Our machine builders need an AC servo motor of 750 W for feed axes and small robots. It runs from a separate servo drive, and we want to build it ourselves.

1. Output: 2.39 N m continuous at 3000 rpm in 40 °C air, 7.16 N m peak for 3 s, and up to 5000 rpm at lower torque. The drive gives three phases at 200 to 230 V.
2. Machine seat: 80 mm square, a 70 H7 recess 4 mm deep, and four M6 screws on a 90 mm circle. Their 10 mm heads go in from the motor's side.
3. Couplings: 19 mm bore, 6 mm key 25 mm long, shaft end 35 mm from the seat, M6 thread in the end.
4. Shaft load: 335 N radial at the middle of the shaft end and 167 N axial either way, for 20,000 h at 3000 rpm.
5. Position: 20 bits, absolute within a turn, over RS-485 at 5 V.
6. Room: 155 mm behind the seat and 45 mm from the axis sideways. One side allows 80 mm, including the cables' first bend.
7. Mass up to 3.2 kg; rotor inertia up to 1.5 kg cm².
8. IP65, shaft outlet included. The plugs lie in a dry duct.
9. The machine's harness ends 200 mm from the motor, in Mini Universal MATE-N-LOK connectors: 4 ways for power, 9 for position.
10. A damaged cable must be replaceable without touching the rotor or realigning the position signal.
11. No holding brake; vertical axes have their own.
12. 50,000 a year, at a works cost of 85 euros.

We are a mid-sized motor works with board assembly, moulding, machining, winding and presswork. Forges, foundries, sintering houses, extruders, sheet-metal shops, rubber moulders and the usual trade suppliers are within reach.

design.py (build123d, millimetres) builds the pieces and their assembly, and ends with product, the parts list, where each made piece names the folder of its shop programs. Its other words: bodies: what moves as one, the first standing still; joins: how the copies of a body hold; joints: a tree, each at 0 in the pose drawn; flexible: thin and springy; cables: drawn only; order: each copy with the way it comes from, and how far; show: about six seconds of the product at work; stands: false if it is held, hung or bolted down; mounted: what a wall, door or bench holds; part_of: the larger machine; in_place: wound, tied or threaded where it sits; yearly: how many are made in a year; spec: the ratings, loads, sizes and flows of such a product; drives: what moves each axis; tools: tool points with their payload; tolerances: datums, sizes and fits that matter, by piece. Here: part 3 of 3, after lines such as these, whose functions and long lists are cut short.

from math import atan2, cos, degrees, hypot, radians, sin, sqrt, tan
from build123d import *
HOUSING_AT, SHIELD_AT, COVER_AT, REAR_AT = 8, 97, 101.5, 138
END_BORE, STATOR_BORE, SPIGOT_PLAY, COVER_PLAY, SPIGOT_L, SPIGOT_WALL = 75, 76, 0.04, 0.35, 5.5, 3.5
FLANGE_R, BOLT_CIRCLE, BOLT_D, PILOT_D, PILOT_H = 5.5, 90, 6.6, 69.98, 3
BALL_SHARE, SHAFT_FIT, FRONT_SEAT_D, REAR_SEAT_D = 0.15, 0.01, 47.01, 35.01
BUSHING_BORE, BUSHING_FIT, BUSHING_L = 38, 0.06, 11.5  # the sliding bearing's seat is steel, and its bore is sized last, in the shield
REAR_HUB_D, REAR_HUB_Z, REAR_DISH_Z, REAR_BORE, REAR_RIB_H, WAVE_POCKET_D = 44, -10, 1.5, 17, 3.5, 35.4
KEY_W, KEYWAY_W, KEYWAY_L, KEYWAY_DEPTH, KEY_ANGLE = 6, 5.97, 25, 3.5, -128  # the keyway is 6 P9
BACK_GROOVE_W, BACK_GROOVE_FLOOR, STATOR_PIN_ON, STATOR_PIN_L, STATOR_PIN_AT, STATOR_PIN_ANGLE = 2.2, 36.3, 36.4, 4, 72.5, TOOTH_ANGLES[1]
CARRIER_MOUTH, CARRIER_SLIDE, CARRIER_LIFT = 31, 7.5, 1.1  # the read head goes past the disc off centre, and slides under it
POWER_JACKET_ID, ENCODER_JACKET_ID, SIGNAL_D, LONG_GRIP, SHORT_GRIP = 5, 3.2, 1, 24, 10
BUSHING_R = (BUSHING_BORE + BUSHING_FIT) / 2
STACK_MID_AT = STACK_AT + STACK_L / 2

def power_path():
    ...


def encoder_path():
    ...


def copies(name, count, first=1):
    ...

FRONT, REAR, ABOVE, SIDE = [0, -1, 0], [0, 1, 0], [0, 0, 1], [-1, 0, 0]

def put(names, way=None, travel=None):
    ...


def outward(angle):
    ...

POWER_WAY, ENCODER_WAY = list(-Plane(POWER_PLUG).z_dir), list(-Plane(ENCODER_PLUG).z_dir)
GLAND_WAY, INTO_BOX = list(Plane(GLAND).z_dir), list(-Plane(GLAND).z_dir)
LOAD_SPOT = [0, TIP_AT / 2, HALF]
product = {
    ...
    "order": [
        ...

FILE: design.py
        # The header's pins are cropped in a jig before they are soldered; the board is washed, and the tails are gauged
        {"group": "board", "steps": [
            put("Encoder board-1"), put("Encoder sensor-1", FRONT, 5), put(["Encoder converter-1", "Encoder controller-1", "Encoder transceiver-1"], REAR, 5), put("Board header-1", REAR, 5)]},
        # The read head is wired and tried on the bench, away from the disc
        {"group": "read head", "steps": [put("Encoder carrier-1"), put("Encoder LED-1", FRONT, 15), put("@board", REAR, 10)]},
        {"group": "gland", "steps": [put("Cable gland-1"), put("Gland seal-1", GLAND_WAY, 8), put("Gland O-ring-1", INTO_BOX, 20)]},  # it comes with both seals in place
        {"group": "encoder box", "steps": [put("Encoder box-1"), put("@gland", GLAND_WAY, 20), put("Box O-ring-1", INTO_BOX, 8)]},
        {"group": "power plug", "steps": [put("Power plug-1"), put(copies("Contact", 4), POWER_WAY, 25), put("Power sleeve-1", POWER_WAY, 10)]},
        {"group": "encoder plug", "steps": [put("Encoder plug-1"), put(copies("Signal contact", 5), ENCODER_WAY, 25), put("Encoder sleeve-1", ENCODER_WAY, 10)]},
        {"group": "power lead", "steps": [put("Power lead-1"), put("Cable bush-1", REAR, 15), put("Lead ferrule-1", REAR, 6), put("@power plug", list(power_path() % 1), LONG_GRIP + 5)]},
        {"group": "cover", "steps": [put("Encoder cover-1"), put("Gland nut-1", INTO_BOX, 8), put("@encoder box", GLAND_WAY, 10), {"put": ["Encoder lead-1"], "in_place": "threaded"}]},
        # The stator drops into the heated housing along its pin
        put("Housing-1"), put("Stator pin-1", outward(STATOR_PIN_ANGLE), 8), put("@stator", REAR, 80), put("Dowel-1", FRONT, 10), put("Dowel-2", REAR, 10),
        put("@rotor", FRONT, 115), put("@shield", REAR, 35), put(copies("Tie screw", 4), REAR, 100), put("Shaft seal-1", FRONT, 40),
        # The power lead comes with its inner plug and its lug crimped on; the lug's seat is masked from the paint
        put("Box gasket-1", ABOVE, 10), put("@power lead", ABOVE, 70), put("Phase plug-1", ABOVE, 15), put("Earth washer-1", ABOVE, 10), put("Earth lug-1", ABOVE, 10), put("Earth screw-1", ABOVE, 15),
        put("Power box-1", ABOVE, 15), put(copies("Box washer", 2), ABOVE, 8), put(copies("Box screw", 2), ABOVE, 20),
        put("@disc", REAR, 15), {"put": ["@read head"], "path": [[0, CARRIER_LIFT, 0], [0, 0, -CARRIER_SLIDE], [0, 20, 0]]}, put(copies("Encoder screw", 2), REAR, 25), put("Hub screw-1", REAR, 15),
        # Here the shaft is turned against a master encoder, and the disc's angle to the magnets and its remaining error are stored in the board's memory
        put("Board plug-1", ABOVE, 8), put("@cover", REAR, 35), put(copies("Cover screw", 4), REAR, 45),
        put("@encoder plug", list(encoder_path() % 1), SHORT_GRIP + 5), put("Key-1", outward(KEY_ANGLE), 10),
        put("Hot surface label-1", SIDE, 5), put("No hammer label-1", SIDE, 5), put("Rating label-1", ABOVE, 5),
    ],
    "tolerances": {
        "Housing": {"features": [{"at": [0, 0, STACK_MID_AT - HOUSING_AT], "d": STATOR_BORE, "size": "JS6"}]},
        "Rear shield": {"features": [{"at": [0, 0, REAR_HUB_Z + BUSHING_L / 2], "d": BUSHING_BORE, "size": "JS7"}]},
        "Bearing bushing": {"features": [{"at": [BUSHING_R, 0, BUSHING_L / 2], "size": "js7"}, {"at": [REAR_SEAT_D / 2, 0, BUSHING_L / 2], "size": "JS6", "ra": 0.8}]},
    },
    "show": [{"move": {"shaft": 180}, "seconds": 1.2}, {"move": {"shaft": 90}, "seconds": 0.6}, {"move": {"shaft": 1170}, "seconds": 2.6, "steady": True}, {"move": {"shaft": 0}, "seconds": 1.8}],
    "tools": [{"on": "Shaft-1", "at": LOAD_SPOT, "payload_kg": 34}],
    "stands": False,
    "mounted": ["Front flange-1"],
    "part_of": "servo axis of a robot or machine",
    # The volts are the drive's three-phase output, not the mains
    "spec": {"grams": 2800, "volts": 230, "watts": 750, "ip": 65, "mates": [["Front flange-1", f"PCD {BOLT_CIRCLE}"]],
             "loads": [{"on": "Shaft-1", "newtons": 335, "way": [0, 0, -1], "at": LOAD_SPOT}, {"on": "Shaft-1", "newtons": 167, "way": REAR, "at": LOAD_SPOT},
                       {"joint": "shaft", "newton_metres": 7.16}]},
}
